**Hand-over after the visit: overhead touchless car wash gantry**

The customer runs filling stations and wants to wash and dry cars without brushes, which scratch paint. The car drives in, is told where to stop, stands still, and drives out at the far end. We expect to build 300 a year.

- **Cars:** up to 5.2 m long, 2.0 m wide and 1.9 m high. Wheel guides on the floor centre them. No solid part may come within 100 mm of such a car.
- **Bay:** 8.5 m long, 4.2 m wide, 3.6 m to the ceiling, with a 200 mm concrete slab. The whole machine may weigh 1.6 t.
- **Washing:** the plant room's pump gives up to 85 L/min at 100 bar, and foam comes at 6 bar. The jets should pass along the flanks at 290 mm/s, across nose and tail at 300 mm/s, and round the corners at 45 degrees a second.
- **Drying:** air must leave the machine at 65 m/s or more.
- **Supply:** 400 V three-phase, with 23.6 kW of installed rating besides the pump. The plant room lies to the left, halfway along the bay. Its hoses end in M24 x 1.5 couplings, and its cables must unplug.
- **Duty:** 80 cars a day, always wet, with detergent, and sun through both open ends.
- **Safety:** whatever moves beside the car must yield to a push of 45 N at bumper height (0.5 m), from any side, and stop the machine. An emergency stop with two channels belongs at the entry.

The maker is a steel fabricator. Hardened moulds and press tools are out at this volume, and there can be no welding on site.

## Design

**Twelve jets, not a ring of them**

1. *One L-shaped arm goes round the car.* A flat-fan nozzle takes 6.3 L/min at 100 bar, so 85 L/min feeds 13. A fixed portal needs about seven on each flank and nine over the roof: 23 x 6.3 = 145 L/min, and it never faces the nose or tail. An arm with seven jets on its leg and five on its top bar takes 12 x 6.3 = 76 L/min. At the flank, 310 mm away, a 50-degree fan is 289 mm wide, and the leg's jets are at most 260 mm apart in height, so they overlap. Only the top two, which tilt downward, leave about 35 mm between them on an upright side; they need 60-degree nozzles.

2. *The jets set the arm's load.* Each pushes back with 0.105 kg/s x 141 m/s = 15 N: 105 N on the leg and 75 N on the bar.

**Keeping the floor clear**

3. *The machinery runs overhead.* A gantry on floor rails needs 2.0 m of car, two gaps of 0.3 m and two legs of about 0.4 m: 3.4 m. In 4.2 m that leaves 0.4 m beside each leg, where a person can be crushed. Here a bridge runs on raised rails, a trolley crosses it, and only the arm's leg comes down.

4. *The strokes follow the car.* The trolley moves 825 mm either side of centre and the leg's padding starts 470 mm from the spindle, so the leg passes 1,295 mm out, 295 mm from a 2.0 m car. The bar's underside is at 2,130 mm. The bridge's working travel is 6,210 mm, which carries the air outlets 340 mm past the tail of a 5.2 m car. The stop eye stands 2,750 mm from the bay's middle, and its beam passes the parked leg by 94 mm. With the eye at 3,050 mm the travel would end too soon, and the leg would pass a square nose corner 1.9 m high by only 66 mm. As it is, the spindle gets 150 mm ahead of the nose before the arm turns, so the leg's shoulder, 293 mm from the spindle, comes no nearer than on the flank: 825 + 293 - 1,000 = 118 mm. For the pass across the nose the bridge backs 300 mm, which brings the nozzles to 335 mm and leaves 143 mm at the shoulder. For a car more than 43 mm past the eye it must back less, by the sonars' reading; beyond 235 mm the machine must not start.

5. *Six posts, not four.* Half the carriage, estimated at 610 kg in all, loads a rail with 3 kN. A 120 x 60 x 5 box rail over 3,700 mm sags about 5 mm (FL³/48EI). Over 7,400 mm it would sag eight times as much. Posts and arches are 100 x 100 x 4 box section. The arches clear the carriage's covers by 82 mm; the screws on its drag chain's tow arm stand higher and pass 17 mm under the tray hangers' bolts.

**Driving a wide bridge without skewing**

6. *One motor drives both sides.* Two motors would need to be kept in step over 3,160 mm. A 0.75 kW brake motor with a 30:1 worm reducer turns a 25 mm cross shaft, and a chain rises to each rear wheel. With 25 N·m to the far wheel the shaft twists 1.4 degrees, or 1.4 mm at the rail. It lies low in the bridge, because at wheel height it would pass through the drag chain's loop.
   - Speed: 1,400/30 rpm on 120 mm wheels gives 293 mm/s.
   - Force: 610 kg reaching speed in 1 s needs 180 N, and rolling about 120 N, against 830 N rated.

7. *A belt pulls the trolley.* It needs 105 N against the jets and 69 kg x 0.6 m/s² = 41 N. The stepper and 5:1 planetary reducer give 490 N at 300 mm/s. Without a brake the trolley's 3 J would carry it some 0.2 m against 14 N of rolling drag when the supply drops. The stepper's 2 N·m spring brake holds it with about 325 N: once closed, it stops the trolley in about 10 mm, or 15 mm if the jets still push. Eight rollers, above and below two stainless tracks, stop the arm from tipping the trolley.

8. *A worm and a spur pair turn the arm.* 60:1 and 3:1 bring 1,370 rpm down to 7.6 rpm, or 45 degrees a second. The arm, about 33 kg taken at 0.53 m, needs 15 N·m to reach that in 0.5 s; 80 N·m is rated. The worm also holds the position. There is no brake, so how far the arm runs on after a stop has to be worked out. The jets' moment on the two spindle bearings, 64 mm apart, is 105 N x 1.32 m = 139 N·m, or 2.2 kN each.

**A leg that gives way**

9. *The leg pivots on the top bar's axis.* Six sprung balls hold it in pockets. It should let go at 38 to 50 N·m, which is 23 to 30 N at bumper height. With the water on, the jets put 1.8 kN on each of the leg's bushes: friction of 0.05 there adds 2 N and the O-rings add more, so the spring must be made softer. A diagonal push of 45 N puts only 32 N on it, and a spring pressed together by 20 mm instead of 15 mm would take up to 39 N. After 8 degrees a switch opens the safety loop; a pin ends the swing at 35 degrees. A second pivot, toward the car, would have to hold against the steady 105 N of the jets, so I left it out and put a contact strip on the leg's inner face. That isn't enough: the leg needs this pivot after all, with a switch in the safety loop, a spring for the weight that hangs outboard of it and a cylinder on the jets' water that balances their thrust. It too must let go by 31 N, and both pivots must be tested with water on and off.

**Drying within 23.6 kW**

10. *Four 5.5 kW fans blow through three outlets.* Each should give 0.94 m³/s; through a 129 mm mouth that is 72 m/s. The middle pair share one mouth. The scrolls have an eye on both sides, so one mould serves both hands.

**Water, sun and moving lines**

11. *Materials go by place.* Frame and bridge are galvanized S235. Trolley, spindle and water pipes are 304 stainless. Covers are ASA, which stands sun; front and rear use the same mouldings.

12. *Drag chains carry hoses and cables,* one along the bay and one across the bridge. They bend the water hose to 150 and 100 mm, and its corners elsewhere are drawn at 66 mm, but SAE 100R7 asks for about 180 mm: a more flexible hose or wider bends are needed, and elbow fittings at the tight corners. The lines rise from a plate on the middle left post, with M24 x 1.5 unions and three plugs of different sizes.

**Making 300 a year**

- Posts, rails and beams: sawn box section. Plates and brackets: laser-cut and folded. Closed tubes need vent holes for the zinc.
- Spindle, housing, hub, stem and barrel: turned.
- Water and foam pipes: 35 x 4 and 16 x 2 tube, sawn or bent, with welded bosses.
- Covers: vacuum formed, so they need draft and round edges.
- Scrolls and outlets: rotomoulded shut, then routed open.
- Arm padding: self-skinning foam in halves.
- Bought: motors, reducers, bearings, impellers, rotary union, nozzles, chains, sensors, valves.

**Assembly and service**

1. Weld and galvanize the steelwork.
2. Build the spindle unit and trolley on the bench.
3. Shim the tracks true; fit trolley, belt and cross shaft.
4. Add trucks, chains, fans, cables and covers; test at the works.
5. On site, anchor the posts and bolt on bars, arches and rails.
6. Run the carriage on from the rail ends, then bolt on the stops.
7. Fit tray, drag chain, conduit and signal box.
8. Bolt the arm to the spindle from below, flush it with the nozzles taken out, put them back and close the padding.

Track rollers sit in open slots and can be changed in place. The trolley's cover comes off in halves past the spindle.

**Check against the brief**

| Target | Verdict |
|---|---|
| Bay 8.5 x 4.2 x 3.6 m | Met: 7.66 x 3.78 x 3.21 m over stop button, terminal box and bolt heads. The anchors' hold, 98 mm deep in the slab, has to be worked out |
| 1.6 t | Estimated at 1.35 t, or 1.44 t if the parts are added up; to be weighed |
| Car size, 100 mm clear | Met along the flanks (118 mm at the leg's shoulder for a square-cornered car, centred within 18 mm), over the roof (230 mm) and, with turns programmed for it, round the nose (118 mm, see 4) and the tail |
| 85 L/min at 100 bar | Flow met: 76 L/min at most. At 9.5 m/s in a 13 mm hose about 8 bar is lost over some 12 m, so the jets get a little over 90 bar. Foam has its own line and six nozzles, to be tested at 6 bar |
| 290 and 300 mm/s, 45 degrees a second | Met: 293 mm/s (see 6), 469 rpm / 5 x 192 mm = 300 mm/s, and 45 degrees a second (see 8) |
| 23.6 kW | 22 + 0.75 + 0.37 + 0.384 for the stepper + 0.072 for the bridge's 24 V = 23.576 kW; the lamp, the frame's sensors and the travel motor's brake have 0.024 kW left, to be added up |
| Air at 65 m/s | 72 m/s calculated; to be tested |
| Yields at 45 N | Along the leg's swing and up to 45 degrees from it, to be tested: 45 N x cos 45° = 32 N, against 30 N at most with the water off; with it on, not shown (see 9). Closer to straight toward or away from the car: missed; there the strip only stops the machine, and only on the inner face (see 9) |
| Emergency stop | Button met: two channels, at the entry. The safety relay that it opens belongs in the plant room's cabinet, which is not part of this design |
| Car told where to stop | A through-beam eye and a signal box at the exit are provided; the cabinet has to link them |
| Supply | Met: two M24 x 1.5 unions and three plugs on the middle left post |
| 80 cars a day | About 4 km of travel at eight passes a car; to be tested. Whether the IP55 motors and the zinc stand the detergent must be asked of their makers |

Weak spots:
- The middle outlet has 1.5 times the area for twice the air, so its fans will deliver less. 65 m/s there takes 0.63 m³/s from each, to be checked on their curve.
- The outlets span 1.3 m of a 2.0 m car; how well the flanks dry must be tested. If they stay wet, the outer outlets must move outward.
- On wet rails the braked wheels grip with about 600 N, so an emergency stop takes about 43 mm once the brake has closed.
- Only the control keeps the bar's long end pointing inward. Turned outward with the trolley at the side, it reaches 1,863 mm from the centre and can hit a post; at the entry end of the travel it stands 0.6 m outside the frame. Switches in the safety loop must stop the drives before the bar gets that far; where they trip has to be worked out.
- A car that drives on against a leg already at 35 degrees will damage its stop, so the stop pin must be sized to shear first.

**A leg that can still trap someone**

The leg's second pivot, its softer spring and the bar's switches are not in the model that follows, and they hold up its release.

design.py (build123d, millimetres) builds the pieces and their assembly, and ends with product, the parts list, where each made piece names the folder of its shop programs. Its other words: bodies: what moves as one, the first standing still; joins: how the copies of a body hold; joints: a tree, each at 0 in the pose drawn; stops: copies that meet at the end of a range; couples: gears, screws, belts and cables; followers: pushed along until they touch; springs: their two ends; cables: drawn only; order: each copy with the way it comes from, and how far; show: about six seconds of the product at work; stands: false if it is held, hung or bolted down; mounted: what a wall, door or bench holds; yearly: how many are made in a year; spec: the ratings, loads, sizes and flows of such a product; turn: leaves its place by turning; drives: what moves each axis; tools: tool points with their payload. Part 1 of 6:

FILE: design.py
"""Overhead touchless car wash: a covered bridge on two raised rails, a cross trolley and one turning spray arm."""

import functools
import math
from contextlib import contextmanager

from build123d import *


CLEAR = {3: 3.4, 4: 4.5, 5: 5.5, 6: 6.6, 8: 9, 10: 11, 12: 13.5, 14: 15.5, 16: 18, 20: 20.3}  # clearance holes
COARSE = {3: 0.5, 4: 0.7, 5: 0.8, 6: 1, 8: 1.25, 10: 1.5, 12: 1.75, 16: 2, 20: 2.5}  # ISO 261 pitches
G14, G14_PITCH = 13.157, 1.337  # ISO 228 G1/4
VENT = 20  # lets the zinc in and out of a closed tube
CRUSH = {12: (20, 3), 8: (14, 2)}  # tubes that take a bolt's squeeze through a box section: diameter and wall

# Frame
POST, POST_WALL, POST_X, POST_TOP = 100, 4, 1725, 2560
BAY = 3700  # from post to post
FOOT, FOOT_T, ANCHOR_PITCH = 250, 12, 190
GUSSET_H, GUSSET_W, GUSSET_T, GUSSET_PITCH = 130, 70, 6, 60
ARCH_TOP, ARCH_R = 3200, 250
SPLICE, SPLICE_Z, SPLICE_L, SPLICE_FIT = 90, 2370, 500, 91
BAR_W, BAR_H, BAR_WALL, BAR_Z = 40, 60, 3, (610, 2465)
BAR_PLATE_W, BAR_PLATE_H, BAR_PLATE_T, BAR_BOLTS = 60, 160, 8, 110
BAR_L = BAY - POST - 2 * BAR_PLATE_T
RAIL_W, RAIL_H, RAIL_WALL, RAIL_X, RAIL_Z = 60, 120, 5, 1580, 2750
RAIL_GAP, RAIL_END = 2, 3750
RAIL_L = RAIL_END - RAIL_GAP / 2
RAIL_IN, RAIL_TOP, RAIL_BOTTOM = RAIL_X - RAIL_W / 2, RAIL_Z + RAIL_H / 2, RAIL_Z - RAIL_H / 2
RAIL_PLATE_W, RAIL_PLATE_H, RAIL_PLATE_T, RAIL_BOLTS, RAIL_BOLT_Y = 48, 200, 10, 150, 25
STUB_W, STUB_H, STUB_WALL = 30, 80, 4
STUB_L = POST_X - POST / 2 - RAIL_PLATE_T - RAIL_X - RAIL_W / 2
STOP_T, STOP_Y, STOP_H, STOP_REACH, STOP_BOLT_Y, STOP_BOLTS = 8, 3630, 100, 65, 3680, 50
BUFFER_D, BUFFER_L, BUFFER_STUD = 40, 30, 23
FLAG_X, FLAG_Y, FLAG_L, FLAG_H = 1580, (-3405, 3005), 80, 60  # they trip 10 past the work and 47 before the buffers
TRAY_W, TRAY_H, TRAY_WALL, TRAY_X, TRAY_Z = 150, 60, 4, -1390, 2690
TRAY_SIDE, TRAY_BOLT_Z = TRAY_X - TRAY_W / 2, TRAY_Z + 32
HANGER_W, HANGER_T, HANGER_BOLT_X = 100, 6, -1420
GLIDER_Y, GLIDER_D, GLIDER_L, GLIDER_SEAT, GLIDER_BOLTS = (700, 1400, 2100), 40, 150, 64, 40  # they carry both side plates of the chain's upper run
GLIDER_GAP = 12  # the towed link passes over them
CLAMP_T, CLAMP_H, U_BOLT = 6, 70, 112  # plates that square U-bolts hold on a post
CONDUIT_D, CONDUIT_WALL, CONDUIT_Z, CONDUIT_CLAMP_Z = 60, 2, (200, 2480), (320, 2200)
CONDUIT_X = -POST_X - POST / 2 - CLAMP_T - CONDUIT_D / 2
INLET_H, HOSE_INLETS = 200, ((150, 45), (150, -45))  # the supply's plate
TERMINAL_BOX, TERMINAL_AT = (300, 300, 150), (380, 165)  # on the plate's dry side
# heavy-duty connectors 24 B, 16 B and 10 B, so that no plug fits another's inlet: place on the box's wall, and pitch of the screws
INLETS, INLET_PITCH, INSERT_L = {"Control inlet": ((60, 40), 130), "Power inlet": ((-75, 40), 103), "Drive inlet": ((0, 98), 83)}, 32, 22
# the glands in the terminal box's underside, by their cables
LARGE_GLANDS = {name: (34 * k - 114, 32) for k, name in enumerate(("control", "turn", "travel", "fan 1", "fan 2", "fan 3", "fan 4"))}
SMALL_GLANDS = {name: (26 * k - 104, 80) for k, name in enumerate(("frame earth", "stepper", "earth", "stop", "lamp", "left eye", "right eye", "left sonar", "right sonar"))}
HOSES_ON_CONDUIT, TIE_W, TIE_T = {"water": (-43, 0), "foam": (-35, -18)}, 7.6, 1.5
OVERPASS_Y, OVERPASS_Z, OVERPASS_FOOT, OVERPASS_KNEE, OVERPASS_LIP = (-235, -70), 2950, 2590, 55, 28  # carries the lines over the left wheels
OVERPASS_SCREWS, OVERPASS_TIES, CONDUIT_TIES = (-205, -100), (2800, 2870), (950, 1650, 2350)
# hoses and cables by their diameters, and the lanes of the drag chains; two in one lane lie over each other
LINES = {"water": 22, "foam": 14, "control": 13, "stepper": 10, "earth": 5, "turn": 12, "travel": 12, "fan 1": 12, "fan 2": 12, "fan 3": 12, "fan 4": 12, "signal": 8}
LONG_LANES = (("water",), ("foam",), ("control", "stepper"), ("earth",), ("turn", "travel"), ("fan 1", "fan 2"), ("fan 3", "fan 4"))
CROSS_LANES = (("signal",), ("turn",), ("foam",), ("water",))
DIVIDER, TIER = 2, 10
FRAME_EARTH, BRIDGE_EARTH, TROLLEY_EARTH = (215, -45), (-95, -110), (-135, -115)  # earth screws
STOP_BUTTON_Z, STOP_BUTTON_SCREWS = 1300, ((-24, -24), (24, 24))
EYE_Y = 2750  # lets the arm turn ahead of the nose's corners; the bridge then backs 300, which brings the nozzles to 335 from the nose
FLANK_Y = 130  # two sonars range the car's sides from behind the middle posts
LUG_W, LUG_T = 50, 6

# Signal
SIGNAL_W, SIGNAL_H, SIGNAL_DEPTH, SIGNAL_X, SIGNAL_Z = 372, 566, 80.8, -1398, 1962
SIGNAL_T, SIGNAL_LIP = 2.8, 3  # the wall as formed, and how far the back stands out round the rim
GASKET_W, GASKET_T, GASKET_SET = 12, 3, 2  # the rim squeezes it by a third
FIELD_W, FIELD_Y, SEAM_W, SEAM_DEPTH = 280, (-200, -40), 3, 0.8  # the seam round the field under the lamp
BREATHER_X, BREATHER_Z, BREATHER_D = -92, 30, 16
LAMP_D, LAMP_UP, LENS_D, LENS_T = 206, 116, 220, 3
SIGNAL_BACK_T, SIGNAL_ARM_Z, SIGNAL_ARM_L = 4, (1762, 2162), 560
SIGNAL_PILLARS = [(x, y) for x in (-136, 136) for y in (-148, 148)]
SIGNAL_BOLTS = [(x, z - SIGNAL_Z) for x in (-120, 120) for z in SIGNAL_ARM_Z]
SIGNAL_GLAND = (0, -90)
POLE_D, POLE_WALL, POLE_X, POLE_TOP, POLE_FOOT, POLE_FOOT_T = 32, 2, -1572, 2310, 54, 6
BOARD_T, LAMP_BOARD_D, LAMP_HOLE_R, LAMP_BOARD_LIFT, LAMP_PLUG_Y = 1.6, 216, 96, 70, -82

# Bridge
BRIDGE_Y, TRAVEL = 3105, (-6267, 57)
BEAM_Z, BEAM_H, BEAM_WALL, BEAM_L = 2500, 100, 3, 2990
BEAM_TOP = BEAM_Z + BEAM_H / 2
TRACK_BEAM_W, TRACK_BEAM_Y, FAN_BEAM_W, FAN_BEAM_Y = 50, (-415, 5), 40, (205, 420)
BRIDGE_SIDE, TRUCK_SIDE = 440, 438
PLATE_T = 10  # end plates, webs and trucks
END_BOTTOM, END_TOP = 2435, 2560
TRUCK_X = BEAM_L / 2 + PLATE_T
TRUCK_BOLTS = [(y, z) for y in (-340, -80, 330) for z in (2465, 2535)]
TRUCK_TOP = 2910
TRUCK_SWITCHES = ((-250, 2655), (-150, 2655))
WHEEL_D, WHEEL_W, WHEEL_Y, RIM_D = 120, 50, 350, 100
WHEEL_Z = RAIL_TOP + WHEEL_D / 2
WHEEL_HUB_X, WHEEL_HUB_D, WHEEL_HUB_L, WHEEL_BORE, WHEEL_SEAT_Z, WHEEL_SCREWS = 1536, 60, 19, 32, 30, 46
AXLE_SHOULDER = WHEEL_HUB_X + WHEEL_SEAT_Z - TRUCK_X - PLATE_T
HOOK_T, HOOK_W, HOOK_L, HOOK_Z = 10, 57, 100, 2678
GUIDE_D, GUIDE_Y, GUIDE_X, GUIDE_STUD = 32, 403, RAIL_IN - 17, 20
GUIDE_SET, AXLE_SET, ROLLER_SET, COVER_SET = 6, 10, 10, 6  # lengths of the slots that they are set in
CHAIN_PITCH, CHAIN_LINKS, SPROCKET_TEETH, SPROCKET_T = 12.7, 90, 19, 7.2  # ISO 606 08B-1
CHAIN_SPAN = (CHAIN_LINKS - SPROCKET_TEETH) / 2 * CHAIN_PITCH
CHAIN_X = WHEEL_HUB_X - SPROCKET_T / 2
CASE_Y, CASE_Z, CASE_W, CASE_H, CASE_DEPTH, CASE_FOOT, CASE_SCREWS, CASE_SCREW_UP = 154, 2434, 204, 156, 48, 28, 238, 86  # the chain's guard
SHAFT_D, SHAFT_END, SHAFT_Y, SHAFT_LEAD = 25, 1557, 119, 0.6
COUPLING_X, COUPLING_D, COUPLING_L, CROSS_PIN_D, CROSS_PIN_Z = 700, 40, 70, 8, 18  # three lengths of shaft, pinned together
SHAFT_Z = WHEEL_Z - math.sqrt(CHAIN_SPAN**2 - (WHEEL_Y - SHAFT_Y) ** 2)
SPROCKET_KEYWAY, REDUCER_KEY, KEY_SCREW = 1520, (1280, 1405), 8  # DIN 6885, 8 x 7
WEB_X, UNIT_BOLTS, SHAFT_HOLE = (500, 1300), 99, 45  # UCFL205
WEB_Y = (TRACK_BEAM_Y[1] + TRACK_BEAM_W / 2, FAN_BEAM_Y[0] - FAN_BEAM_W / 2)
TORQUE_PIN, TORQUE_BUSH, TORQUE_GAP = (-62, 36), 24, 10  # reducer and encoder ride on the shaft, and are only kept from turning
TETHER_R, TETHER_ANGLE, TETHER_T, TETHER_RISE = 67, 200, 0.6, 8
SONAR_X, SONAR_Z, SONAR_OUT = (-800, 0, 800), 2490, 26
# worm reducers: centres, width along the output, half length, input flange from the output, screw circle, screw, output bore
NMRV050, NMRV040 = (50, 92, 60, 80, 85, 8, 25), (40, 78, 50, 70, 75, 6, 18)
# motors: over the fins, length, flange, terminal box height and width, shaft
IEC71, IEC80, IEC132 = (138, 213, 105, 112, 94, 14), (156, 295, 120, 124, 98, 19), (258, 385, 200, 188, 120, 38)  # the IEC 80 with its brake

TRAVEL_RATIO, CROSS_RATIO, TURN_RATIO, UNIT_GRUB_Z, ENCODER_GRUB_Z = 30, 5, 60, 31, 51

# Dryers
OUTLET_D, OUTLET_PITCH, OUTLET_X, OUTLET_Z = 145, 575, -35, 2265
SCROLL_R, SCROLL_W, SCROLL_WALL, SCROLL_EYE = (205, 226, 246, 272), 144, 5, 364
RIVET_NUT_HOLE, RIVET_NUT_SEAT, RIVET_NUT_HEAD, RIVET_NUT_L = 7, 10.2, 1, 14.5
SCROLL_CROWN = SCROLL_R[0] - SCROLL_R[1] + SCROLL_R[2]
SCROLL_ARCS = (SCROLL_R[1], SCROLL_CROWN, SCROLL_R[1] + SCROLL_R[3] - SCROLL_CROWN)
NECK, NECK_DROP, NECK_R, SOCKET, DUCT_WALL = 144, 216, 14, 40, 4
TWIN_DEPTH, TWIN_R = 170, 30  # the middle outlet is oblong along the bay, as it passes two fans' air
NECK_X = SCROLL_R[3] - NECK / 2
SCROLL_Y, SCROLL_SCREW_PITCH, SCROLL_PLATE_D, SCROLL_PLATE_T = 240, (332, 192), 404, 6
SEAT_W, SEAT_H, SEAT_T, SEAT_Y = 370, 70, 6, (-20, SCROLL_Y - SCROLL_PLATE_T)
LOW_LANE_Y, LOW_LANE_Z, GROMMET = 18, 2575, (20, 26, 30, 27.5)  # the sensors' leads pass through the seats' legs; bore, hole, flange and barb
MOTOR_PLATE_T, MOTOR_PLATE_BOLTS, MOTOR_FOOT_L = 8, 300, 180
MOTOR_FEET, MOTOR_FOOT_Y, MOTOR_FOOT_T, MOTOR_H, MOTOR_Y = 216, (-89, -229), 16, 132, 230  # IEC 132S B3
FAN_Z = BEAM_TOP + SEAT_H + MOTOR_PLATE_T + MOTOR_H
TWIN_X = NECK / 2 + 1
FANS = [(OUTLET_X + hand * x, -hand) for hand, x in ((-1, OUTLET_PITCH + NECK_X), (-1, TWIN_X + NECK_X), (1, TWIN_X + NECK_X), (1, OUTLET_PITCH + NECK_X))]  # axis, side of the neck
# forward-curved blades at 55 m/s: 0.94 m3/s leave a round outlet at 72 m/s, and take 5 kW
IMPELLER_D, IMPELLER_EYE, IMPELLER_W, IMPELLER_BACK, BLADES = 360, 270, 50, 52, 36
BELL_D, BELL_R, BELL_L, BELL_T, GUARD_T = 260, 20, 30, 1.5, 2

# Covers: outlines in x and z, on the right half
COVER_Y, COVER_DEPTH, COVER_T, COVER_DRAFT = 448, 82, 4, 3
CREASE_Z, PANEL_LEAN, PANEL_EDGE, COVER_EDGE = 2660, 8, 20, 14
CHIN_Z, CHIN_R, CHIN_SLOPE = 2500, 20000, 20  # the arched bevel along the panel's lower edge
PANEL = ((1030, 2453), (1138, 2420), (1138, CREASE_Z), (1062, 2995))
CHEEK = ((1141, 2419), (1324, 2344), (1324, 2590), (1296, 2640), (1245, 3018), (1060, 3018), (1141, CREASE_Z))
POD = ((1327, 2343), (1532, 2260), (1652, 2566), (1327, 2590))
PILLAR_L, STAY_T, STAY_W, KEYHOLE_D, KEYHOLE_SLIDE = 80, 6, 70, 19, 16
PANEL_STAY_X, CHEEK_STAY_X, PILLAR_Z, PILLAR_UP = (-1025, 0, 1025), 1200, 2590, 220
POD_PILLARS = ((1380, 2415), (1560, 2515))
STAY_CREASE = CREASE_Z - (PILLAR_L + COVER_T) * math.tan(math.radians(PANEL_LEAN / 2))

# Cross axis
TROLLEY_X, TROLLEY_Y, STROKE, OVERRUN = 825, sum(TRACK_BEAM_Y) / 2, 1650, 10
BEAM_GAP = TRACK_BEAM_Y[1] - TRACK_BEAM_Y[0] - TRACK_BEAM_W
TRACK_W, TRACK_H, TRACK_L, TRACK_SCREWS = 25, 20, 2200, [360 * (k - 2.5) for k in range(6)]
SHIM_T = 4  # the packs are made up on a gauge, 0 to 8 thick, so that the tracks run true on the galvanized beams
ROLLER_D, ROLLER_X, ROLLER_RAMP = 40, (-200, 105), 5
FRAME_T, FRAME_W, FRAME_X, FRAME_Z, FRAME_TOP = 5, 296, (-235, 140), 2325, 2552
FLOOR_Z = FRAME_Z + FRAME_T
DECK_Z, DECK_X, DECK_BOTTOM = 2476, (-172, 88), 2400
DECK_BOLTS = ((-140, 2422), (55, 2422))
CROSS_STOP_OUT, CROSS_STOP_Z, CROSS_STOP_T = 39, 2532, 12
PULLEY_X, PULLEY_Z, PULLEY_D, PULLEY_TEETH, BELT_Y, BELT_W, BELT_T = 1180, 2620, 60, 24, -395, 20, 2  # HTD 8M
BELT_BACK = PULLEY_Z - PULLEY_D / 2 - BELT_T
BRACKET_T, BRACKET_W, BRACKET_Y, BRACKET_BOLT_Y, BRACKET_BOLTS = 6, 100, -362, -415, 56
PLANETARY, PLANETARY_PILOT, PLANETARY_SCREWS = 86, 60, 80
PAD_HALF, JACK_X, JACK_Z, JACK_L = 80, -1102, 2590, 40
GRIP_X, GRIP_L, GRIP_BOLT_Z, GRIP_BOLTS, GRIP_SCREWS = -50, 100, 2530, 60, (70, 32)
GRIP_H, CROSS_FLAG_T, CROSS_FLAG_OUT, CROSS_FLAG_H, CROSS_TRIP = 14, 2, 26, 26, 2  # the steel flag passes 3 from its switches
SWITCH_Z = BELT_BACK + 6
SWITCH_UP = SWITCH_Z - BEAM_TOP
SHELF_W, SHELF_H, SHELF_WALL, SHELF_X, SHELF_Y, SHELF_Z, SHELF_SCREWS = 100, 30, 3, (-980, 1085), -345, 2700, (-800, -160, 1060)
CABLE_TRAY_W, CABLE_TRAY_X, CABLE_TRAY_Y, CABLE_TRAY_Z, CABLE_TRAY_SCREWS = 110, (-960, 880), -85, 2900, (-560, 490)  # it carries the cables over the fan motors
MAST_X, MAST_W, MAST_Y, MAST_BOLT_Y, MAST_BOLTS = 58, 56, -75, -107, 28
# drag chains: width, height, side plate, link, bend radius; each is 4 narrower than its trough
LONG_CHAIN, CROSS_CHAIN = (138, 50, 8, 90, 150), (90, 40, 6, 50, 100)
TOW_Y, TOW_X, TOW_T, TOW_W, CHAIN_FIXED_Y, CHAIN_BOLTS = TRACK_BEAM_Y[0], -1290, 8, 50, -290, 60
LONG_BEND_Y, CROSS_BEND_X, CROSS_FIXED_X = -580, 940, -80
TOW_Z = TRAY_Z + TRAY_WALL + LONG_CHAIN[1] + 2 * LONG_CHAIN[4]
MAST_Z = SHELF_Z + SHELF_WALL + CROSS_CHAIN[1] + 2 * CROSS_CHAIN[4]
SERVICE_X, SERVICE_Y, SERVICE_W, SERVICE_L, SERVICE_T = (-1140, 1095), 180, 240, 400, 6
BOX, BOX_WALL, BOX_FOOT, BOX_FEET = (200, 300, 120), 4, 6, 200
GLAND_D, LARGE_GLAND_D = 16, 20
BOX_GLANDS, CONTROL_GLAND = [(24 * (k - 3), z) for z in (32, 68) for k in range(7)], (35, 68)
IO_BOARD, IO_BOARD_AT, IO_BOARD_LIFT, IO_ROWS = (170, 100), (0, -35), 12, (-34, 0, 34)
IO_HOLES = [(x, y) for x in (-80, 0, 80) for y in (-45, 45)]
BOX_FLOOR, BOX_LID = 10, 20
DRIVER_AT, DRIVER_SCREWS = (0, 75), 140
VALVES, VALVE_SCREWS, VALVE_PORT = ((45, -60), (-45, -60)), 60, (38, 28)
SPLITTER_AT, SPLITTER_SCREWS = (-40, 108), 118
TUB_L, TUB_W, TUB_H, TUB_X, TUB_Z, TUB_T, TUB_DRAFT = 430, 400, 135, -47, 2305, 3, 6  # the trolley's cover
TUB_HOLE, TUB_SEAM = 42, 1  # it comes off in halves, past the spindle; their seam drains it
TUB_SCREWS = [(x, y) for x in (-205, 110) for y in (-110, 110)]

# Turning axis above the cover
MODULE, GEAR_TEETH, PINION_TEETH, GEAR_FACE, BACKLASH = 3, 60, 20, 24, 0.2
GEAR_CENTRES = MODULE * (GEAR_TEETH + PINION_TEETH) / 2
BEARING_6008, BEARING_6204 = (40, 68, 15), (20, 47, 14)
BEARING_Z = (2337, 2401)
SPACER_L = BEARING_Z[1] - BEARING_Z[0] - BEARING_6008[2]
GEAR_Z, GEAR_HUB = BEARING_Z[1] + BEARING_6008[2], 8
GEAR_TOP = GEAR_Z + GEAR_HUB + GEAR_FACE
PINION_Z, PINION_FACE, PINION_HUB = 2422, 28, 16
HOUSING_Z, HOUSING_TOP, HOUSING_PILOT, HOUSING_SCREWS = 2320, 2422, 78, 102
SEAL_Z, SEAL_SLEEVE_L, SPINDLE_TOP, SPINDLE_BORE, KEY_Z = 2323, 17, 2466, 18, (2420, 2445)
LEAD_D, LEAD_WAY, LEAD_FLOOR, LEAD_R = 3, 4, 14.3, 27  # the arm's lead: potted in a groove down the spindle, then through its flange
SHAFT_NUT, SHAFT_NUT_PITCH = (40, 58, 9), 1.5  # ISO 2982 KM8; the lead passes under its thread
DISC_D, DISC_BORE, DISC_T, TARGET_R, COUNTERSINK = 150, 60, 6, 62, 13.5
UNION_Z, UNION_D, UNION_H, UNION_PIN_Z, UNION_PORT_Z = 2490, 70, 130, 2535, 2580
UNION_SEAL, SLIP_RING_D, SLIP_RING_H = (24.7, 32, 2), 84, 30
UNION_SEAT = SPINDLE_TOP + UNION_SEAL[2] - UNION_Z

# Arm; x counts from the spindle and z from the top bar's axis
ARM_Z, HUB_D, HUB_TOP, HUB_BOTTOM, HUB_SEAT_X, FOAM_PORT_Z = 2180, 70, 66, -48, 27, -33
FLANGE_TOP, FLANGE_R, FLANGE_SCREW_L, SPIGOT_D = 80, 26, 120, 27  # the spindle's flange, under the cap
CAP_D, CAP_Z = 122, 51
CAP_SEAT_D, CAP_SEAT_Z = 65, HUB_TOP + 3  # the flange's rebate for the cap's lip
PIPE_D, PIPE_WALL, FOAM_D, FOAM_WALL, FOAM_Y, PIPE_R, TAB_T, PLUG_T = 35, 4, 16, 2, 31, 90, 4, 5
TOP_PIPE_END, TOP_FOAM_START = -1010, -150
TOP_JETS, TOP_FOAM_JETS, TOP_TABS = (-120, -335, -550, -765, -980), (-440, -870), (-230, -660, -925)
BOSS_D, BOSS_L, BOSS_HOLE = 20, 16, 10
STEM_D, STEM_BORE, COLLAR_X, STEM_SHOULDER, STEM_END = 35, 18, 70, 275, 314
SPRING_D, SPRING_WIRE, SPRING_FITTED, SPRING_FREE, SPRING_COILS = 56, 8, 60, 75, 3.5  # when free, the spring ends short of the stem's key seats
RING_D, BALL_D, BALL_R, POCKET_D, POCKET_X, BARREL_X, PIN_D = 68, 9.5, 26, 10, 180, (194, 272), 6
POCKET_PIN_D, BALL_SEAT_D = PIN_D + 0.1, BALL_D + 0.1  # the balls turn in their greased seats
BALL_COUNT, RACE_D, RACE_START, RACE_FLANK, RACE_CREST = 6, 10, 0.42, 40, 10  # a race that fits the balls leads over a round crest from each pocket to the next
STOP_PIN_D, STOP_PIN_L, STOP_PIN_SUNK, STOP_PLATE_T = 10, 30, 20, 10
STOP_PIN_SEAT = STOP_PIN_D - 0.03
BALL_X = POCKET_X + POCKET_D / 2 - BALL_D / 2 * math.sqrt(2)
BALL_RING_X, BALL_SUNK = COLLAR_X + SPRING_FITTED, 6
BALL_RING_L = BALL_X - BALL_D / 2 + BALL_SUNK - BALL_RING_X
LEG_ROOT_X, LEG_ROOT_Z, LEG_KNEE_Z, LEG_ANGLES, LEG_X, LEG_BOTTOM = 233, -26, -105, (40, 19), 529, -1995
LEG_ELBOW_X, STEM_SEALS, STEM_KEY, STEM_FLAT = 345, (214, 252), (153, 178), 13
GALLERY_D, GALLERY_W, GALLERY_RAMP = 38, 20, 4  # the O-rings pass the barrel's port without touching it
RIB_T, RIB_X, RIB_BOTTOM = 6, 268, -112
ARM_SWITCH_GAP, ARM_SWITCH_REACH, LOBE_ANGLE = 1.5, 20, 8  # the switch loses the stop plate's lobe when the leg swings
STRIP_X, STRIP_Y, STRIP_T, STRIP_Z = 483, (15, 31), 5, (-2000, -790)  # a contact strip under the skin that faces the car
LEG_JETS, LEG_FOAM_JETS, LEG_TABS = (-400, -640, -900, -1160, -1420, -1680, -1940), (-520, -1030, -1550, -1810), (-460, -960, -1290, -1880)
LEG_FOAM_START = -330
BAR_SLEEVE, BAR_SLEEVE_X, BAR_SLEEVE_EDGE = 100, (-1038, 102), 30
LEG_SLEEVE = ((118, 45), (118, -47), (136, -47, 30), (262, -170, 250), (470, -760, 500), (470, -2025), (588, -2025), (588, -730, 500), (436, -230, 500), (436, 45))
LEG_SLEEVE_HALF, LEG_SLEEVE_EDGE, SLEEVE_ROOM, SLEEVE_DRAFT = 56, 44, 44, 3
BREAKAWAY = 35

X, Y, Z = Vector(1, 0, 0), Vector(0, 1, 0), Vector(0, 0, 1)
LOW = (Align.CENTER, Align.CENTER, Align.MIN)
HIGH = (Align.CENTER, Align.CENTER, Align.MAX)
SIDE = Plane.YZ  # sketch in y and z, looking along x
FRONT = Plane.XZ  # sketch in x and z; its normal is -y


def tan(degrees):
    return math.tan(math.radians(degrees))


def grid(dx, dy, x=0, y=0):
    return [(x + i * dx / 2, y + j * dy / 2) for i in ((-1, 1) if dx else (0,)) for j in ((-1, 1) if dy else (0,))]


def ring(radius, count, start=0):
    return [(radius * math.cos(a), radius * math.sin(a)) for a in (math.radians(start + 360 * k / count) for k in range(count))]


def anticlockwise(points):
    turn = sum(p[0] * q[1] - q[0] * p[1] for p, q in zip(points, [*points[1:], points[0]]))
    return list(points if turn > 0 else reversed(points))


def outline(points, plane=Plane.XY):
    """A closed outline; a third number rounds that corner."""
    points = anticlockwise(points)
    with BuildSketch(plane) as sketch:
        Polygon(*[p[:2] for p in points], align=None)
        for x, y, radius in (p for p in points if len(p) == 3):
            fillet(sketch.vertices().sort_by_distance((x, y, 0))[0], radius)
    return sketch.sketch


def rectangle(x0, x1, y0, y1, radius=0, plane=Plane.XY):
    return outline([(x, y, radius)[: 3 if radius else 2] for x, y in ((x0, y0), (x1, y0), (x1, y1), (x0, y1))], plane)


def disc(d, plane=Plane.XY, bore=0):
    with BuildSketch(plane) as sketch:
        Circle(d / 2)
        if bore:
            Circle(bore / 2, mode=Mode.SUBTRACT)
    return sketch.sketch


def box_section(w, h, wall, plane=Plane.XY):
    with BuildSketch(plane) as sketch:
        RectangleRounded(w, h, 2 * wall)
        RectangleRounded(w - 2 * wall, h - 2 * wall, wall, mode=Mode.SUBTRACT)
    return sketch.sketch


def channel_section(w, h, wall):
    return outline([(-w / 2, 0), (w / 2, 0), (w / 2, h), (w / 2 - wall, h), (w / 2 - wall, wall), (wall - w / 2, wall), (wall - w / 2, h), (-w / 2, h)], SIDE)


def shifted(points, by, closed=False):
    """A line through points, moved to its left."""
    points = [Vector(*p[:2]) for p in points]
    ways = [(q - p).normalized() for p, q in zip(points, points[1:] + points[:closed])]
    pairs = zip([ways[-1 if closed else 0], *ways], ways if closed else [*ways, ways[-1]])
    return [tuple(p + Z.cross(a + b) * (by / (1 + a.dot(b))))[:2] for p, (a, b) in zip(points, pairs)]


def bend_radius(t):
    return t if t < 3 else 1.25 * t if t < 6 else 1.5 * t


def folded(points, t, plane):
    """The section of a folded sheet: one face runs through the points, the metal lies to their left."""
    r, near, far = bend_radius(t), list(points), shifted(points, t)
    for k in range(1, len(points) - 1):
        a, b, c = (Vector(*p) for p in points[k - 1 : k + 2])
        left = (b - a).cross(c - b).Z > 0
        near[k], far[k] = (*near[k], r + t * left), (*far[k], r + t * (not left))
    return outline(near + far[::-1], plane)


def section(*steps):
    """Half the section of a turned piece, from (diameter, z) points."""
    return outline([(d / 2, z) for d, z in steps], FRONT)


def holes(d, points, plane=Plane.XY, depth=None):
    """Drills through the piece, or with a flat floor to a depth under the plane."""
    with Locations(plane), Locations(*points):
        Cylinder(d / 2, depth, align=HIGH, mode=Mode.SUBTRACT) if depth else Hole(d / 2)


def slots(d, length, points, plane=Plane.XY, depth=500, rotation=0):
    """Slots along the plane's x: through the piece, or to a depth on both sides of the plane."""
    with BuildSketch(plane) as sketch:
        with Locations(*points):
            SlotCenterToCenter(length, d, rotation=rotation)
    extrude(sketch.sketch, depth, both=True, mode=Mode.SUBTRACT)


def blind(d, points, plane, depth, drill, drilled):
    """A blind thread or seat of diameter d, over the drill's hole and its 118 degree point."""
    point = drill / 2 / tan(59)
    holes(d, points, plane, depth)
    holes(drill, points, plane, drilled)
    with Locations(plane.offset(-drilled)), Locations(*points):
        Cone(0, drill / 2, point, align=HIGH, mode=Mode.SUBTRACT)


def facing(point, normal, x=None):
    normal = Vector(normal)
    return Plane(point, x_dir=x or (Y if abs(normal.X) > 0.9 else Y.cross(normal) if abs(normal.Y) < 0.9 else X), z_dir=normal)


def at(x, y, z, up=Z, along=None):
    """A place whose z axis points along up."""
    return facing((x, y, z), up, along).location


# ---------------------------------------------------------------- frame


POST_HOLES = [p for z in BAR_Z for p in grid(0, BAR_BOLTS, 0, z)]


def make_post():
    with BuildPart() as post:
        extrude(box_section(POST, POST, POST_WALL), POST_TOP - FOOT_T)
        holes(CRUSH[12][0], POST_HOLES, FRONT.shift_origin((0, 0, -FOOT_T)))
    return post.part


def crush_tube(bolt, length):
    d, wall = CRUSH[bolt]
    with BuildPart() as tube:
        extrude(disc(d, bore=d - 2 * wall), length / 2, both=True)
    return tube.part


def make_post_tube():
    return crush_tube(12, POST)


def make_splice_tube():
    return crush_tube(12, SPLICE_FIT)


def make_rail_tube():
    return crush_tube(12, RAIL_W)


def make_beam_tube():
    return crush_tube(8, TRACK_BEAM_W)


def make_foot():
    with BuildPart() as foot:
        extrude(rectangle(-FOOT / 2, FOOT / 2, -FOOT / 2, FOOT / 2, 10), FOOT_T)
        holes(CLEAR[16], grid(ANCHOR_PITCH, ANCHOR_PITCH))
        holes(2 * VENT, [(0, 0)])
    return foot.part


def make_gusset():
    with BuildPart() as gusset:
        extrude(outline([(8, 0), (GUSSET_W, 0), (GUSSET_W, 15), (15, GUSSET_H), (0, GUSSET_H), (0, 8)]), GUSSET_T)
    return gusset.part


ARCH_CORNERS = [(side * POST_X, z) for side in (-1, 1) for z in (0, ARCH_TOP - POST / 2 - POST_TOP)[::-side]]
ARCH_RAIL_HOLES, ARCH_HANGER_HOLES = grid(2 * RAIL_BOLT_Y, RAIL_BOLTS, 0, RAIL_Z - POST_TOP), grid(0, 2 * RAIL_BOLT_Y, HANGER_BOLT_X, 0)


def make_arch():
    with BuildPart() as arch:
        with BuildLine(FRONT) as path:
            FilletPolyline(*ARCH_CORNERS, radius=ARCH_R)
        sweep(box_section(POST, POST, POST_WALL, Plane((-POST_X, 0, 0))), path.line)
        holes(CLEAR[12], ARCH_RAIL_HOLES, SIDE)
        holes(CRUSH[12][0], ARCH_HANGER_HOLES)
    return arch.part


SPLICE_BAR_HOLES, SPLICE_RAIL_HOLES = grid(0, BAR_BOLTS, 0, BAR_Z[1] - SPLICE_Z), grid(2 * RAIL_BOLT_Y, RAIL_BOLTS, 0, RAIL_Z - SPLICE_Z)


def make_splice():
    with BuildPart() as splice:
        extrude(box_section(SPLICE, SPLICE, POST_WALL), SPLICE_L)
        holes(CRUSH[12][0], SPLICE_BAR_HOLES, FRONT)
        holes(CRUSH[12][0], SPLICE_RAIL_HOLES, SIDE)
    return splice.part


def make_side_bar():
    with BuildPart() as bar:
        extrude(box_section(BAR_W, BAR_H, BAR_WALL, SIDE), BAR_L / 2, both=True)
    return bar.part


def make_bar_plate():
    with BuildPart() as plate:
        extrude(rectangle(-BAR_PLATE_W / 2, BAR_PLATE_W / 2, -BAR_PLATE_H / 2, BAR_PLATE_H / 2, 6), BAR_PLATE_T)
        holes(CLEAR[12], grid(0, BAR_BOLTS))
        holes(VENT, [(0, 0)])
    return plate.part


def make_rail():
    with BuildPart() as rail:
        extrude(box_section(RAIL_W, RAIL_H, RAIL_WALL, SIDE), RAIL_L)
        holes(CRUSH[12][0], grid(0, STOP_BOLTS, STOP_BOLT_Y - RAIL_GAP / 2, 0), FRONT)
    return rail.part


def make_rail_stub():
    with BuildPart() as stub:
        extrude(box_section(STUB_W, STUB_H, STUB_WALL), STUB_L)
    return stub.part


def make_rail_plate():
    with BuildPart() as plate:
        extrude(rectangle(-RAIL_PLATE_W / 2, RAIL_PLATE_W / 2, -RAIL_PLATE_H / 2, RAIL_PLATE_H / 2, 6), RAIL_PLATE_T)
        holes(CLEAR[12], grid(0, RAIL_BOLTS))
        holes(VENT, [(0, 0)])
    return plate.part


def make_rail_stop():
    with BuildPart() as stop:  # x from the rail's inner face, y from the buffer's seat
        extrude(folded([(-STOP_REACH, 0), (0, 0), (0, STOP_BOLT_Y - STOP_Y + 25)], STOP_T, Plane.XY), STOP_H / 2, both=True)
        holes(CLEAR[12], grid(0, STOP_BOLTS, STOP_BOLT_Y - STOP_Y, 0), SIDE)
        holes(CLEAR[8], [(TRUCK_X + PLATE_T / 2 - RAIL_IN, 0)], FRONT)
    return stop.part


def make_flag():
    with BuildPart() as flag:
        extrude(outline([(-FLAG_L / 2, 0), (-FLAG_L / 2, -FLAG_H, 8), (FLAG_L / 2, -FLAG_H, 8), (FLAG_L / 2, 0)]), LUG_T)
    return flag.part


ENTRY_TRAY_SCREWS = (-BAY - RAIL_BOLT_Y, -BAY + RAIL_BOLT_Y, *OVERPASS_SCREWS, -RAIL_BOLT_Y)
EXIT_TRAY_SCREWS = (RAIL_BOLT_Y, BAY - RAIL_BOLT_Y, BAY + RAIL_BOLT_Y, *(y + k * GLIDER_BOLTS / 2 for y in GLIDER_Y for k in (-1, 1)))
TRAY_ACCESS = 16  # lets the countersink, the screw and its key through the far wall


def tray(ends, bolts):
    with BuildPart() as run:  # x along the bay, the hanger's side toward +y
        extrude(channel_section(TRAY_W, TRAY_H, TRAY_WALL), RAIL_L)
        screws = [(y - ends, TRAY_BOLT_Z - TRAY_Z) for y in bolts]
        holes(TRAY_ACCESS, screws, FRONT.offset(TRAY_W / 2), TRAY_WALL)
        with Locations(FRONT.offset(TRAY_WALL - TRAY_W / 2)), Locations(*screws):
            CounterSinkHole(CLEAR[6] / 2, COUNTERSINK / 2, TRAY_WALL, counter_sink_angle=90)
        if ends < 0:
            holes(CLEAR[8], grid(0, CHAIN_BOLTS, CHAIN_FIXED_Y - ends, 0))
    return run.part


def make_entry_tray():
    return tray(-RAIL_END, ENTRY_TRAY_SCREWS)


def make_exit_tray():
    return tray(RAIL_GAP / 2, EXIT_TRAY_SCREWS)


def make_tray_hanger():
    drop = ARCH_TOP - POST - TRAY_Z
    with BuildPart() as hanger:  # x from the tray's side, z from the arch's underside
        extrude(folded([(HANGER_BOLT_X - TRAY_SIDE + 25, 0), (-HANGER_T, 0), (-HANGER_T, -drop)], HANGER_T, FRONT), HANGER_W / 2, both=True)
        holes(CLEAR[12], grid(0, 2 * RAIL_BOLT_Y, HANGER_BOLT_X - TRAY_SIDE, 0))
        holes(CLEAR[6], grid(2 * RAIL_BOLT_Y, 0, 0, TRAY_BOLT_Z - TRAY_Z - drop), SIDE)
    return hanger.part


GLIDER_UP = TOW_Z - LONG_CHAIN[1] - GLIDER_D / 2 - GLIDER_GAP - TRAY_BOLT_Z
GLIDER = [(CLEAR[8], 0), (GLIDER_D - 2, 0), (GLIDER_D, 1), (GLIDER_D, GLIDER_L - 3), (GLIDER_D - 6, GLIDER_L), (18, GLIDER_L), (18, GLIDER_SEAT), (CLEAR[8], GLIDER_SEAT)]


def make_glider_stay():
    with BuildPart() as stay:
        extrude(outline([(-36, -20, 6), (36, -20, 6), (20, GLIDER_UP + 20, 12), (-20, GLIDER_UP + 20, 12)]), HANGER_T)
        holes(CLEAR[6], grid(GLIDER_BOLTS, 0))
        holes(CLEAR[8], [(0, GLIDER_UP)])
    return stay.part


def make_glider():
    with BuildPart() as glider:
        revolve(section(*GLIDER))
    return glider.part


def make_conduit():
    with BuildPart() as conduit:
        extrude(disc(CONDUIT_D, bore=CONDUIT_D - 2 * CONDUIT_WALL), CONDUIT_Z[1] - CONDUIT_Z[0])
    return conduit.part


def make_post_clamp():
    with BuildPart() as clamp:
        extrude(rectangle(-U_BOLT / 2 - 18, U_BOLT / 2 + 18, -CLAMP_H / 2, CLAMP_H / 2, 6), CLAMP_T)
        holes(CLEAR[10], grid(U_BOLT, 0))
        holes(4, STOP_BUTTON_SCREWS)
    return clamp.part


def box_feet(size, x=0, y=0):
    return grid(size[0] + 16, BOX_FEET, x, y)


def make_inlet_plate():
    near, (x, y), reach = -U_BOLT / 2 - 18, TERMINAL_AT, TERMINAL_BOX[0] / 2 + 25
    low, high = y - BOX_FEET / 2 - 25, y + BOX_FEET / 2 + 25
    with BuildPart() as plate:
        extrude(outline([(*p, 10) for p in ((near, -INLET_H / 2), (x - reach, -INLET_H / 2), (x + reach, low), (x + reach, high), (x - reach, high), (near, INLET_H / 2))]), CLAMP_T)
        extrude(rectangle(x - reach + 50, x + reach - 50, low + 40, high - 40, 20), CLAMP_T, mode=Mode.SUBTRACT)
        holes(CLEAR[10], grid(U_BOLT, 0))
        holes(24, HOSE_INLETS)
        holes(4, box_feet(TERMINAL_BOX, x, y))
        holes(6, [FRAME_EARTH])
    return plate.part


OVERPASS_X = (-POST_X - POST / 2, TRAY_SIDE - CLAMP_T)


def make_overpass():
    (x0, x1), (y0, y1), top, knee, bend = OVERPASS_X, OVERPASS_Y, OVERPASS_Z, OVERPASS_KNEE, bend_radius(CLAMP_T)
    foot, floor = OVERPASS_FOOT - CLAMP_H / 2, top + CLAMP_T
    with BuildPart() as overpass:  # from the post to the tray; the lines lie on its outside, between two lips
        extrude(folded([(x0, foot), (x0, top - knee), (x0 + knee, top), (x1 - knee, top), (x1, top - knee), (x1, TRAY_BOLT_Z - 15)], CLAMP_T, FRONT.offset(-y1)), y1 - y0)
        extrude(rectangle(y0, U_BOLT / 2 + 18, foot, foot + CLAMP_H, plane=SIDE.offset(x0)), -CLAMP_T)
        trough = [(y1 + bend, floor + OVERPASS_LIP), (y1 + bend, floor), (y0 - bend, floor), (y0 - bend, floor + OVERPASS_LIP)]
        extrude(folded(trough, CLAMP_T, SIDE.offset(x0 + knee + 20)), x1 - x0 - 2 * knee - 40)
        holes(CLEAR[10], grid(U_BOLT, 0, 0, OVERPASS_FOOT), SIDE.offset(x0), CLAMP_T)
        holes(CLEAR[6], [(y, TRAY_BOLT_Z) for y in OVERPASS_SCREWS], SIDE.offset(TRAY_SIDE), CLAMP_T)
    return overpass.part


def make_switch_lug():
    with BuildPart() as lug:  # its foot lies on y = 0
        extrude(outline([(-LUG_W / 2, 0), (LUG_W / 2, 0), (LUG_W / 2, SWITCH_UP + 22, 12), (-LUG_W / 2, SWITCH_UP + 22, 12)]), LUG_T)
        holes(18, [(0, SWITCH_UP)])
    return lug.part


def make_signal_pole():
    with BuildPart() as pole:
        extrude(disc(POLE_D, bore=POLE_D - 2 * POLE_WALL), POLE_TOP - POLE_FOOT_T)
    return pole.part


def make_pole_foot():
    with BuildPart() as foot:
        extrude(disc(POLE_FOOT, bore=VENT), POLE_FOOT_T)
    return foot.part


SIGNAL_ARM_SCREWS = [(SIGNAL_X + POST_X + x, 0) for x, _ in SIGNAL_BOLTS[::2]]


def make_signal_arm():
    with BuildPart() as arm:  # x from the post's middle
        extrude(rectangle(-U_BOLT / 2 - 18, SIGNAL_ARM_L - U_BOLT / 2 - 18, -CLAMP_H / 2, CLAMP_H / 2, 6), CLAMP_T)
        holes(CLEAR[10], grid(U_BOLT, 0))
        holes(6, SIGNAL_ARM_SCREWS)
    return arm.part


LAMP_HOLES = ring(LAMP_HOLE_R, 6)
LAMP_STANDOFFS = [(x, y + LAMP_UP) for x, y in LAMP_HOLES]


def signal_rim(out):
    return rectangle(-SIGNAL_W / 2 - out, SIGNAL_W / 2 + out, -SIGNAL_H / 2 - out, SIGNAL_H / 2 + out, 22 + out)


def make_signal_back():
    with BuildPart() as back:
        extrude(signal_rim(SIGNAL_LIP), SIGNAL_BACK_T)
        holes(CLEAR[8], SIGNAL_PILLARS)
        holes(CLEAR[6], SIGNAL_BOLTS)
        holes(3, LAMP_STANDOFFS)
        holes(GLAND_D, [SIGNAL_GLAND])
    return back.part


def make_lens():
    with BuildPart() as lens:
        extrude(disc(LENS_D), LENS_T)
    return lens.part


def make_lamp_board():
    with BuildPart() as board:
        extrude(disc(LAMP_BOARD_D), BOARD_T)
        holes(3.2, LAMP_HOLES)
    return board.part


# ---------------------------------------------------------------- formed covers: each lies on its rim, with the face toward +z


def shell_body(points, depth, edge, wall=0, draft=COVER_DRAFT, below=0, lean=0, bevel=None):
    """A drafted pan with rounded edges, or with wall the room in it; with lean its face tilts back above y = 0."""
    points = anticlockwise(points)
    side, top = wall / math.cos(math.radians(draft)), depth - wall
    with BuildPart() as body:
        loft([outline(shifted(points, side + z * tan(draft), True), Plane.XY.offset(z)) for z in (-below, top + 5 * bool(lean))], ruled=True)
        if lean:
            crease, far = -wall * tan(lean / 2), 600
            face = outline([(-far, top), (crease, top, 600 - wall), (crease + far, top - far * tan(lean)), (crease + far, 2 * depth), (-far, 2 * depth)], SIDE)
            extrude(face, 2000, both=True, mode=Mode.SUBTRACT)
        if bevel:
            add(bevel, mode=Mode.SUBTRACT)
        creases = CHIN_Z - CREASE_Z - 30 if bevel else -50
        blend = [e for e in body.edges() if e.center().Z > 1 - below and not (lean and abs(e.tangent_at(0.5).X) > 0.999 and creases < e.center().Y < 50)]
        fillet(blend, edge - wall)
    return body.part


def on_cover(points, hand=1):
    return [(hand * x, z - CREASE_Z) for x, z in points]


# rim, depth, edge radius, wall, draft, lean
SHELLS = {
    "Panel": (on_cover(PANEL) + on_cover(PANEL[::-1], -1), COVER_DEPTH, PANEL_EDGE, COVER_T, COVER_DRAFT, PANEL_LEAN),
    "Left cheek": (on_cover(CHEEK, -1), COVER_DEPTH, COVER_EDGE, COVER_T, COVER_DRAFT, PANEL_LEAN),
    "Right cheek": (on_cover(CHEEK), COVER_DEPTH, COVER_EDGE, COVER_T, COVER_DRAFT, PANEL_LEAN),
    "Left pod": (on_cover(POD, -1), COVER_DEPTH, PANEL_EDGE, COVER_T, COVER_DRAFT, 0),
    "Right pod": (on_cover(POD), COVER_DEPTH, PANEL_EDGE, COVER_T, COVER_DRAFT, 0),
    "Trolley cover": ([(TUB_X + x * TUB_L / 2, y * TUB_W / 2) for x, y in ((-1, -1), (1, -1), (1, 1), (-1, 1))], TUB_H, 25, TUB_T, TUB_DRAFT, 0),
    "Signal case": ([(x * SIGNAL_W / 2, y * SIGNAL_H / 2) for x, y in ((-1, -1), (1, -1), (1, 1), (-1, 1))], SIGNAL_DEPTH, 22, SIGNAL_T, COVER_DRAFT, 0),
}


def chin(wall):
    """What the panel's arched bevel takes off its face, or with wall off the room in it."""
    top, crease = COVER_DEPTH - wall, CHIN_R + wall * tan(CHIN_SLOPE / 2)
    wedge = [(crease + 30, top + 30 * tan(CHIN_SLOPE)), (crease - 110, top - 110 * tan(CHIN_SLOPE)), (crease - 110, top + 30 * tan(CHIN_SLOPE))]
    with BuildPart() as bevel:
        revolve(outline(wedge, SIDE).rotate(Axis.Z, -5), revolution_arc=10)
    return Pos(0, CHIN_Z - CREASE_Z - CHIN_R) * bevel.part


def shell_solid(name, inside, below=0):
    points, depth, edge, wall, draft, lean = SHELLS[name]
    return shell_body(points, depth, edge, wall * inside, draft, below, lean, chin(wall * inside) if name == "Panel" else None)


def shell_room(name, below=1):
    return shell_solid(name, True, below)


def shell(name):
    with BuildPart() as pan:
        add(shell_solid(name, False))
        add(shell_room(name), mode=Mode.SUBTRACT)
    return pan.part


def make_panel():
    return shell("Panel")


def make_left_cheek():
    return shell("Left cheek")


def make_right_cheek():
    return shell("Right cheek")


def make_left_pod():
    return shell("Left pod")


def make_right_pod():
    return shell("Right pod")


def trolley_cover(side):
    with BuildPart() as cover:
        add(shell("Trolley cover"))
        split(bisect_by=facing((0, side * TUB_SEAM / 2, 0), side * Y))
        holes(TUB_HOLE, [(0, 0)])
        holes(CLEAR[6], [(x, y) for x, y in TUB_SCREWS if y * side > 0])
    return cover.part


def make_front_trolley_cover():
    return trolley_cover(1)


def make_rear_trolley_cover():
    return trolley_cover(-1)


BREATHER = facing((BREATHER_X, BREATHER_Z * tan(COVER_DRAFT) - SIGNAL_H / 2, BREATHER_Z), Vector(0, -1, tan(COVER_DRAFT)).normalized())


def signal_field(out=0):
    return rectangle(-FIELD_W / 2 - out, FIELD_W / 2 + out, FIELD_Y[0] - out, FIELD_Y[1] + out, 10 + out, Plane.XY.offset(SIGNAL_DEPTH))


def make_signal_case():
    with BuildPart() as case:
        add(shell("Signal case"))
        holes(LAMP_D, [(0, LAMP_UP)])
        extrude(signal_field(SEAM_W / 2) - signal_field(-SEAM_W / 2), -SEAM_DEPTH, mode=Mode.SUBTRACT)
        holes(BREATHER_D + 0.5, [(0, 0)], BREATHER.offset(1), SIGNAL_T + 2)
    return case.part


# ---------------------------------------------------------------- dryers


def scroll_body(wall=0):
    """The scroll's outside, or with wall the room in it; the neck points to -y."""
    r1, r2, r3, r4 = SCROLL_R
    neck, mouth = r4 - NECK, wall - NECK_DROP
    with BuildPart() as body:
        with BuildSketch() as plan:
            with BuildLine():  # three quarter arcs that grow from the tongue to the neck
                tongue = Vector(neck + wall, -math.sqrt((r1 - wall) ** 2 - (neck + wall) ** 2))
                RadiusArc(tongue, (0, wall - r1), r1 - wall)
                start = Vector(0, wall - r1)
                for size, turn in zip(SCROLL_ARCS, ((-1, 1), (1, 1), (1, -1))):
                    end = start + Vector(*turn) * (size - wall)
                    RadiusArc(start, end, size - wall)
                    start = end
                Polyline(start, (start.X, mouth), (tongue.X, mouth), tongue)
            make_face()
            fillet(plan.vertices().sort_by_distance(tongue)[0], 6 + wall)
        extrude(amount=SCROLL_W / 2 - wall, both=True)
        fillet([e for e in body.edges() if abs(e.center().Z) > 1 or e.center().Y < mouth + 0.1], NECK_R - wall)
    return body.part


SCROLL_SCREWS = grid(*SCROLL_SCREW_PITCH)
NECK_WINDOW, NECK_SCREW = NECK - 2 * NECK_R - 2, (NECK_X, 25 - NECK_DROP)
SCROLL_NUTS = [*SCROLL_SCREWS, NECK_SCREW]


def neck_window():
    return rectangle(*(k * NECK_WINDOW / 2 for k in (-1, 1, -1, 1)), 10, facing((NECK_X, -NECK_DROP, 0), Y, X))

def make_scroll():
    with BuildPart() as scroll:
        add(scroll_body())
        add(scroll_body(SCROLL_WALL), mode=Mode.SUBTRACT)
        extrude(neck_window(), SCROLL_WALL + 1, mode=Mode.SUBTRACT)
        holes(SCROLL_EYE, [(0, 0)])
        holes(RIVET_NUT_HOLE, SCROLL_NUTS)
        for side in (-1, 1):  # the nuts' heads lie flush
            holes(RIVET_NUT_SEAT, SCROLL_NUTS, Plane.XY.offset(side * SCROLL_W / 2 + RIVET_NUT_HEAD * (side < 0)), RIVET_NUT_HEAD)
    return scroll.part


DUCT_L, DUCT_LIP = FAN_Z - NECK_DROP + SOCKET - OUTLET_Z, 8


def duct_end(width, inset, plane=Plane.XY):
    """The section of an outlet at its mouth: round for one fan, oblong for two."""
    x, (y, radius) = OUTLET_D / 2 - inset, (TWIN_DEPTH / 2, TWIN_R) if width > NECK else (OUTLET_D / 2, OUTLET_D / 2 - 3)
    return rectangle(-x, x, inset - y, y - inset, radius - inset, plane)


def duct_mouth(width):
    return duct_end(width, DUCT_LIP) if width > NECK else disc(OUTLET_D - 2 * DUCT_LIP)


def duct_body(width, wall=0):
    """An air outlet from its mouth at z = 0 up to the square socket that takes one neck or two."""
    gap, throat = DUCT_WALL + 0.5 - wall, 170
    socket = functools.partial(rectangle, -width / 2 - gap, width / 2 + gap, -SCROLL_W / 2 - gap, SCROLL_W / 2 + gap, NECK_R + gap)
    round_end = functools.partial(duct_end, width, wall)
    shoulder = DUCT_L - SOCKET - 6
    rise = wall * math.tan(math.atan2((width - NECK) / 2, shoulder - throat) / 2)  # keeps the wall even where it flares
    with BuildPart() as body:
        extrude(round_end(Plane.XY.offset(wall)), throat + rise - wall)
        loft([round_end(Plane.XY.offset(throat + rise)), socket(Plane.XY.offset(shoulder + rise))], ruled=True)
        extrude(socket(Plane.XY.offset(shoulder + rise)), DUCT_L - wall - shoulder - rise)
        fillet(body.edges().group_by(Axis.Z)[0], 6 - wall)
    return body.part


def socket_window(width):
    return rectangle(-width / 2 - 0.2, width / 2 + 0.2, -SCROLL_W / 2 - 0.2, SCROLL_W / 2 + 0.2, NECK_R + 0.2, Plane.XY.offset(DUCT_L))


def duct(width, screws):
    with BuildPart() as outlet:
        add(duct_body(width))
        add(duct_body(width, DUCT_WALL), mode=Mode.SUBTRACT)
        extrude(duct_mouth(width), DUCT_WALL + 1, mode=Mode.SUBTRACT)
        extrude(socket_window(width), -DUCT_WALL - 1, mode=Mode.SUBTRACT)
        holes(CLEAR[5], [(x, FAN_Z + NECK_SCREW[1] - OUTLET_Z) for x in screws], FRONT)
    return outlet.part


def make_outlet():
    return duct(NECK, (0,))


def make_twin_outlet():
    return duct(2 * TWIN_X + NECK, (-TWIN_X, TWIN_X))


# ---------------------------------------------------------------- padded sleeves: each half lies on its parting face, toward +z


def leg_corners(top=None):
    """The corners of the leg's centre line in x and z; from a height on the slant if one is given."""
    first, second = LEG_ANGLES
    elbow_z = LEG_KNEE_Z - (LEG_ELBOW_X - LEG_ROOT_X) / tan(first)
    tail = [(LEG_X, elbow_z - (LEG_X - LEG_ELBOW_X) / tan(second)), (LEG_X, LEG_BOTTOM)]
    if top:
        return [(LEG_ELBOW_X + (elbow_z - top) * tan(second), top), *tail]
    return [(LEG_ROOT_X, LEG_ROOT_Z), (LEG_ROOT_X, LEG_KNEE_Z), (LEG_ELBOW_X, elbow_z), *tail]


def on_leg(z, y=0):
    """A plane on the leg's centre line at that height: its normal is the way of the jets, its x runs up the pipe."""
    lean = math.radians(LEG_ANGLES[1] if z > leg_corners()[3][1] else 0)
    x = leg_corners(z)[0][0] if lean else LEG_X
    return Plane((x, y, z), x_dir=(-math.sin(lean), 0, math.cos(lean)), z_dir=(-math.cos(lean), 0, -math.sin(lean)))


def jet_window(x, z, way):
    """The gap in a sleeve that lets one fan jet out."""
    root, ahead = Vector(x, z), Vector(*way)
    across = Z.cross(ahead)
    return outline([tuple(root + ahead * a + across * b)[:2] for a, b in ((0, -14), (36, -14), (110, -44), (110, 44), (36, 14), (0, 14))])


def leg_sleeve_body(rear):
    with BuildPart() as body:
        extrude(outline(LEG_SLEEVE), LEG_SLEEVE_HALF, taper=SLEEVE_DRAFT)
        crown = body.edges().group_by(Axis.Z)[-1]
        fillet([e for e in crown if e.center().X > LEG_SLEEVE[0][0] + 4 and e.center().Y > LEG_SLEEVE[5][1] + 4], LEG_SLEEVE_EDGE)
        if rear:
            mirror(about=Plane.XZ, mode=Mode.REPLACE)
    return body.part


def leg_sleeve(rear):
    """The rear half is the front one's mirror, with room for the foam pipe."""
    corners = leg_corners()
    line = [*corners[:-1], (LEG_X, LEG_BOTTOM - 8)]
    deep = FOAM_Y + BOSS_D / 2 + 1
    with BuildPart() as half:
        add(leg_sleeve_body(False))
        way = shifted(line, SLEEVE_ROOM / 2) + shifted(line, -SLEEVE_ROOM / 2)[::-1]
        extrude(outline(way), deep if rear else PIPE_D / 2 + LEAD_D + 2, mode=Mode.SUBTRACT)
        holes(RING_D + 5, [(0, 0)], SIDE.offset(STEM_END + 4), STEM_END)
        extrude(outline([(100, -20), (100, -40), (160, -52), (225, -110), (250, -110), (250, -20)]), deep - 14 if rear else 8, mode=Mode.SUBTRACT)  # foam hose and lead
        extrude(rectangle(LEG_ROOT_X, STEM_SHOULDER + 28, RIB_BOTTOM - 50, -20), deep - 14 if rear else PIPE_D / 2 + LEAD_D + 2, mode=Mode.SUBTRACT)  # rib and switch
        if not rear:
            strip = [(STRIP_X, STRIP_Z[0] - 3), (STRIP_X, STRIP_Z[1] + 30), (STRIP_X + 15, STRIP_Z[1] + 90)]
            extrude(outline(shifted(strip, STRIP_T / 2) + shifted(strip, -STRIP_T / 2)[::-1]), STRIP_Y[1], mode=Mode.SUBTRACT)
        for z in LEG_JETS + LEG_FOAM_JETS * rear:
            jet = on_leg(z)
            extrude(jet_window(jet.origin.X, z, (jet.z_dir.X, jet.z_dir.Z)), deep if z in LEG_FOAM_JETS else BOSS_D / 2 + 2, mode=Mode.SUBTRACT)
        if rear:
            mirror(about=Plane.XZ, mode=Mode.REPLACE)
    return half.part


def bar_sleeve_body():
    with BuildPart() as body:
        extrude(rectangle(*BAR_SLEEVE_X, -BAR_SLEEVE / 2, BAR_SLEEVE / 2), BAR_SLEEVE / 2, taper=SLEEVE_DRAFT)
        fillet(body.edges().group_by(Axis.Z)[-1].filter_by(Axis.X), BAR_SLEEVE_EDGE)
        fillet([e for e in body.faces().sort_by(Axis.X)[0].edges() if e.center().Z > 1], 12)
    return body.part


def bar_sleeve(rear):
    x1 = BAR_SLEEVE_X[1]
    deep = FOAM_Y + BOSS_D / 2 + 1
    with BuildPart() as half:
        add(bar_sleeve_body())
        extrude(rectangle(TOP_PIPE_END - 8, 0, -SLEEVE_ROOM / 2, SLEEVE_ROOM / 2), deep if rear else SLEEVE_ROOM / 2 + 4, mode=Mode.SUBTRACT)
        extrude(rectangle(TOP_FOAM_START + 15, x1, FOAM_PORT_Z - 12, 0), BOSS_D / 2 + 2 + 10 * rear, mode=Mode.SUBTRACT)  # foam hoses
        if rear:
            extrude(rectangle(-10, 60, -30, SLEEVE_ROOM / 2), deep, mode=Mode.SUBTRACT)  # lead
        holes(HUB_D, [(0, 0)], facing((0, BAR_SLEEVE, 0), Y), BAR_SLEEVE - HUB_BOTTOM + 6)
        holes(SPRING_D + 2, [(0, 0)], SIDE.offset(x1), x1)
        for x in TOP_JETS + TOP_FOAM_JETS * rear:
            extrude(jet_window(x, 0, (0, -1)), deep if x in TOP_FOAM_JETS else BOSS_D / 2 + 2, mode=Mode.SUBTRACT)
        if rear:
            mirror(about=Plane.XZ, mode=Mode.REPLACE)
    return half.part


def make_front_leg_sleeve():
    return leg_sleeve(False)


def make_rear_leg_sleeve():
    return leg_sleeve(True)


def make_front_bar_sleeve():
    return bar_sleeve(False)


def make_rear_bar_sleeve():
    return bar_sleeve(True)


# ---------------------------------------------------------------- bridge and trucks


def turned(outside, inside=None):
    """The half section between an outer and an inner line of (diameter, z) points."""
    return section(*outside, *reversed(inside or [(0, outside[0][1]), (0, outside[-1][1])]))
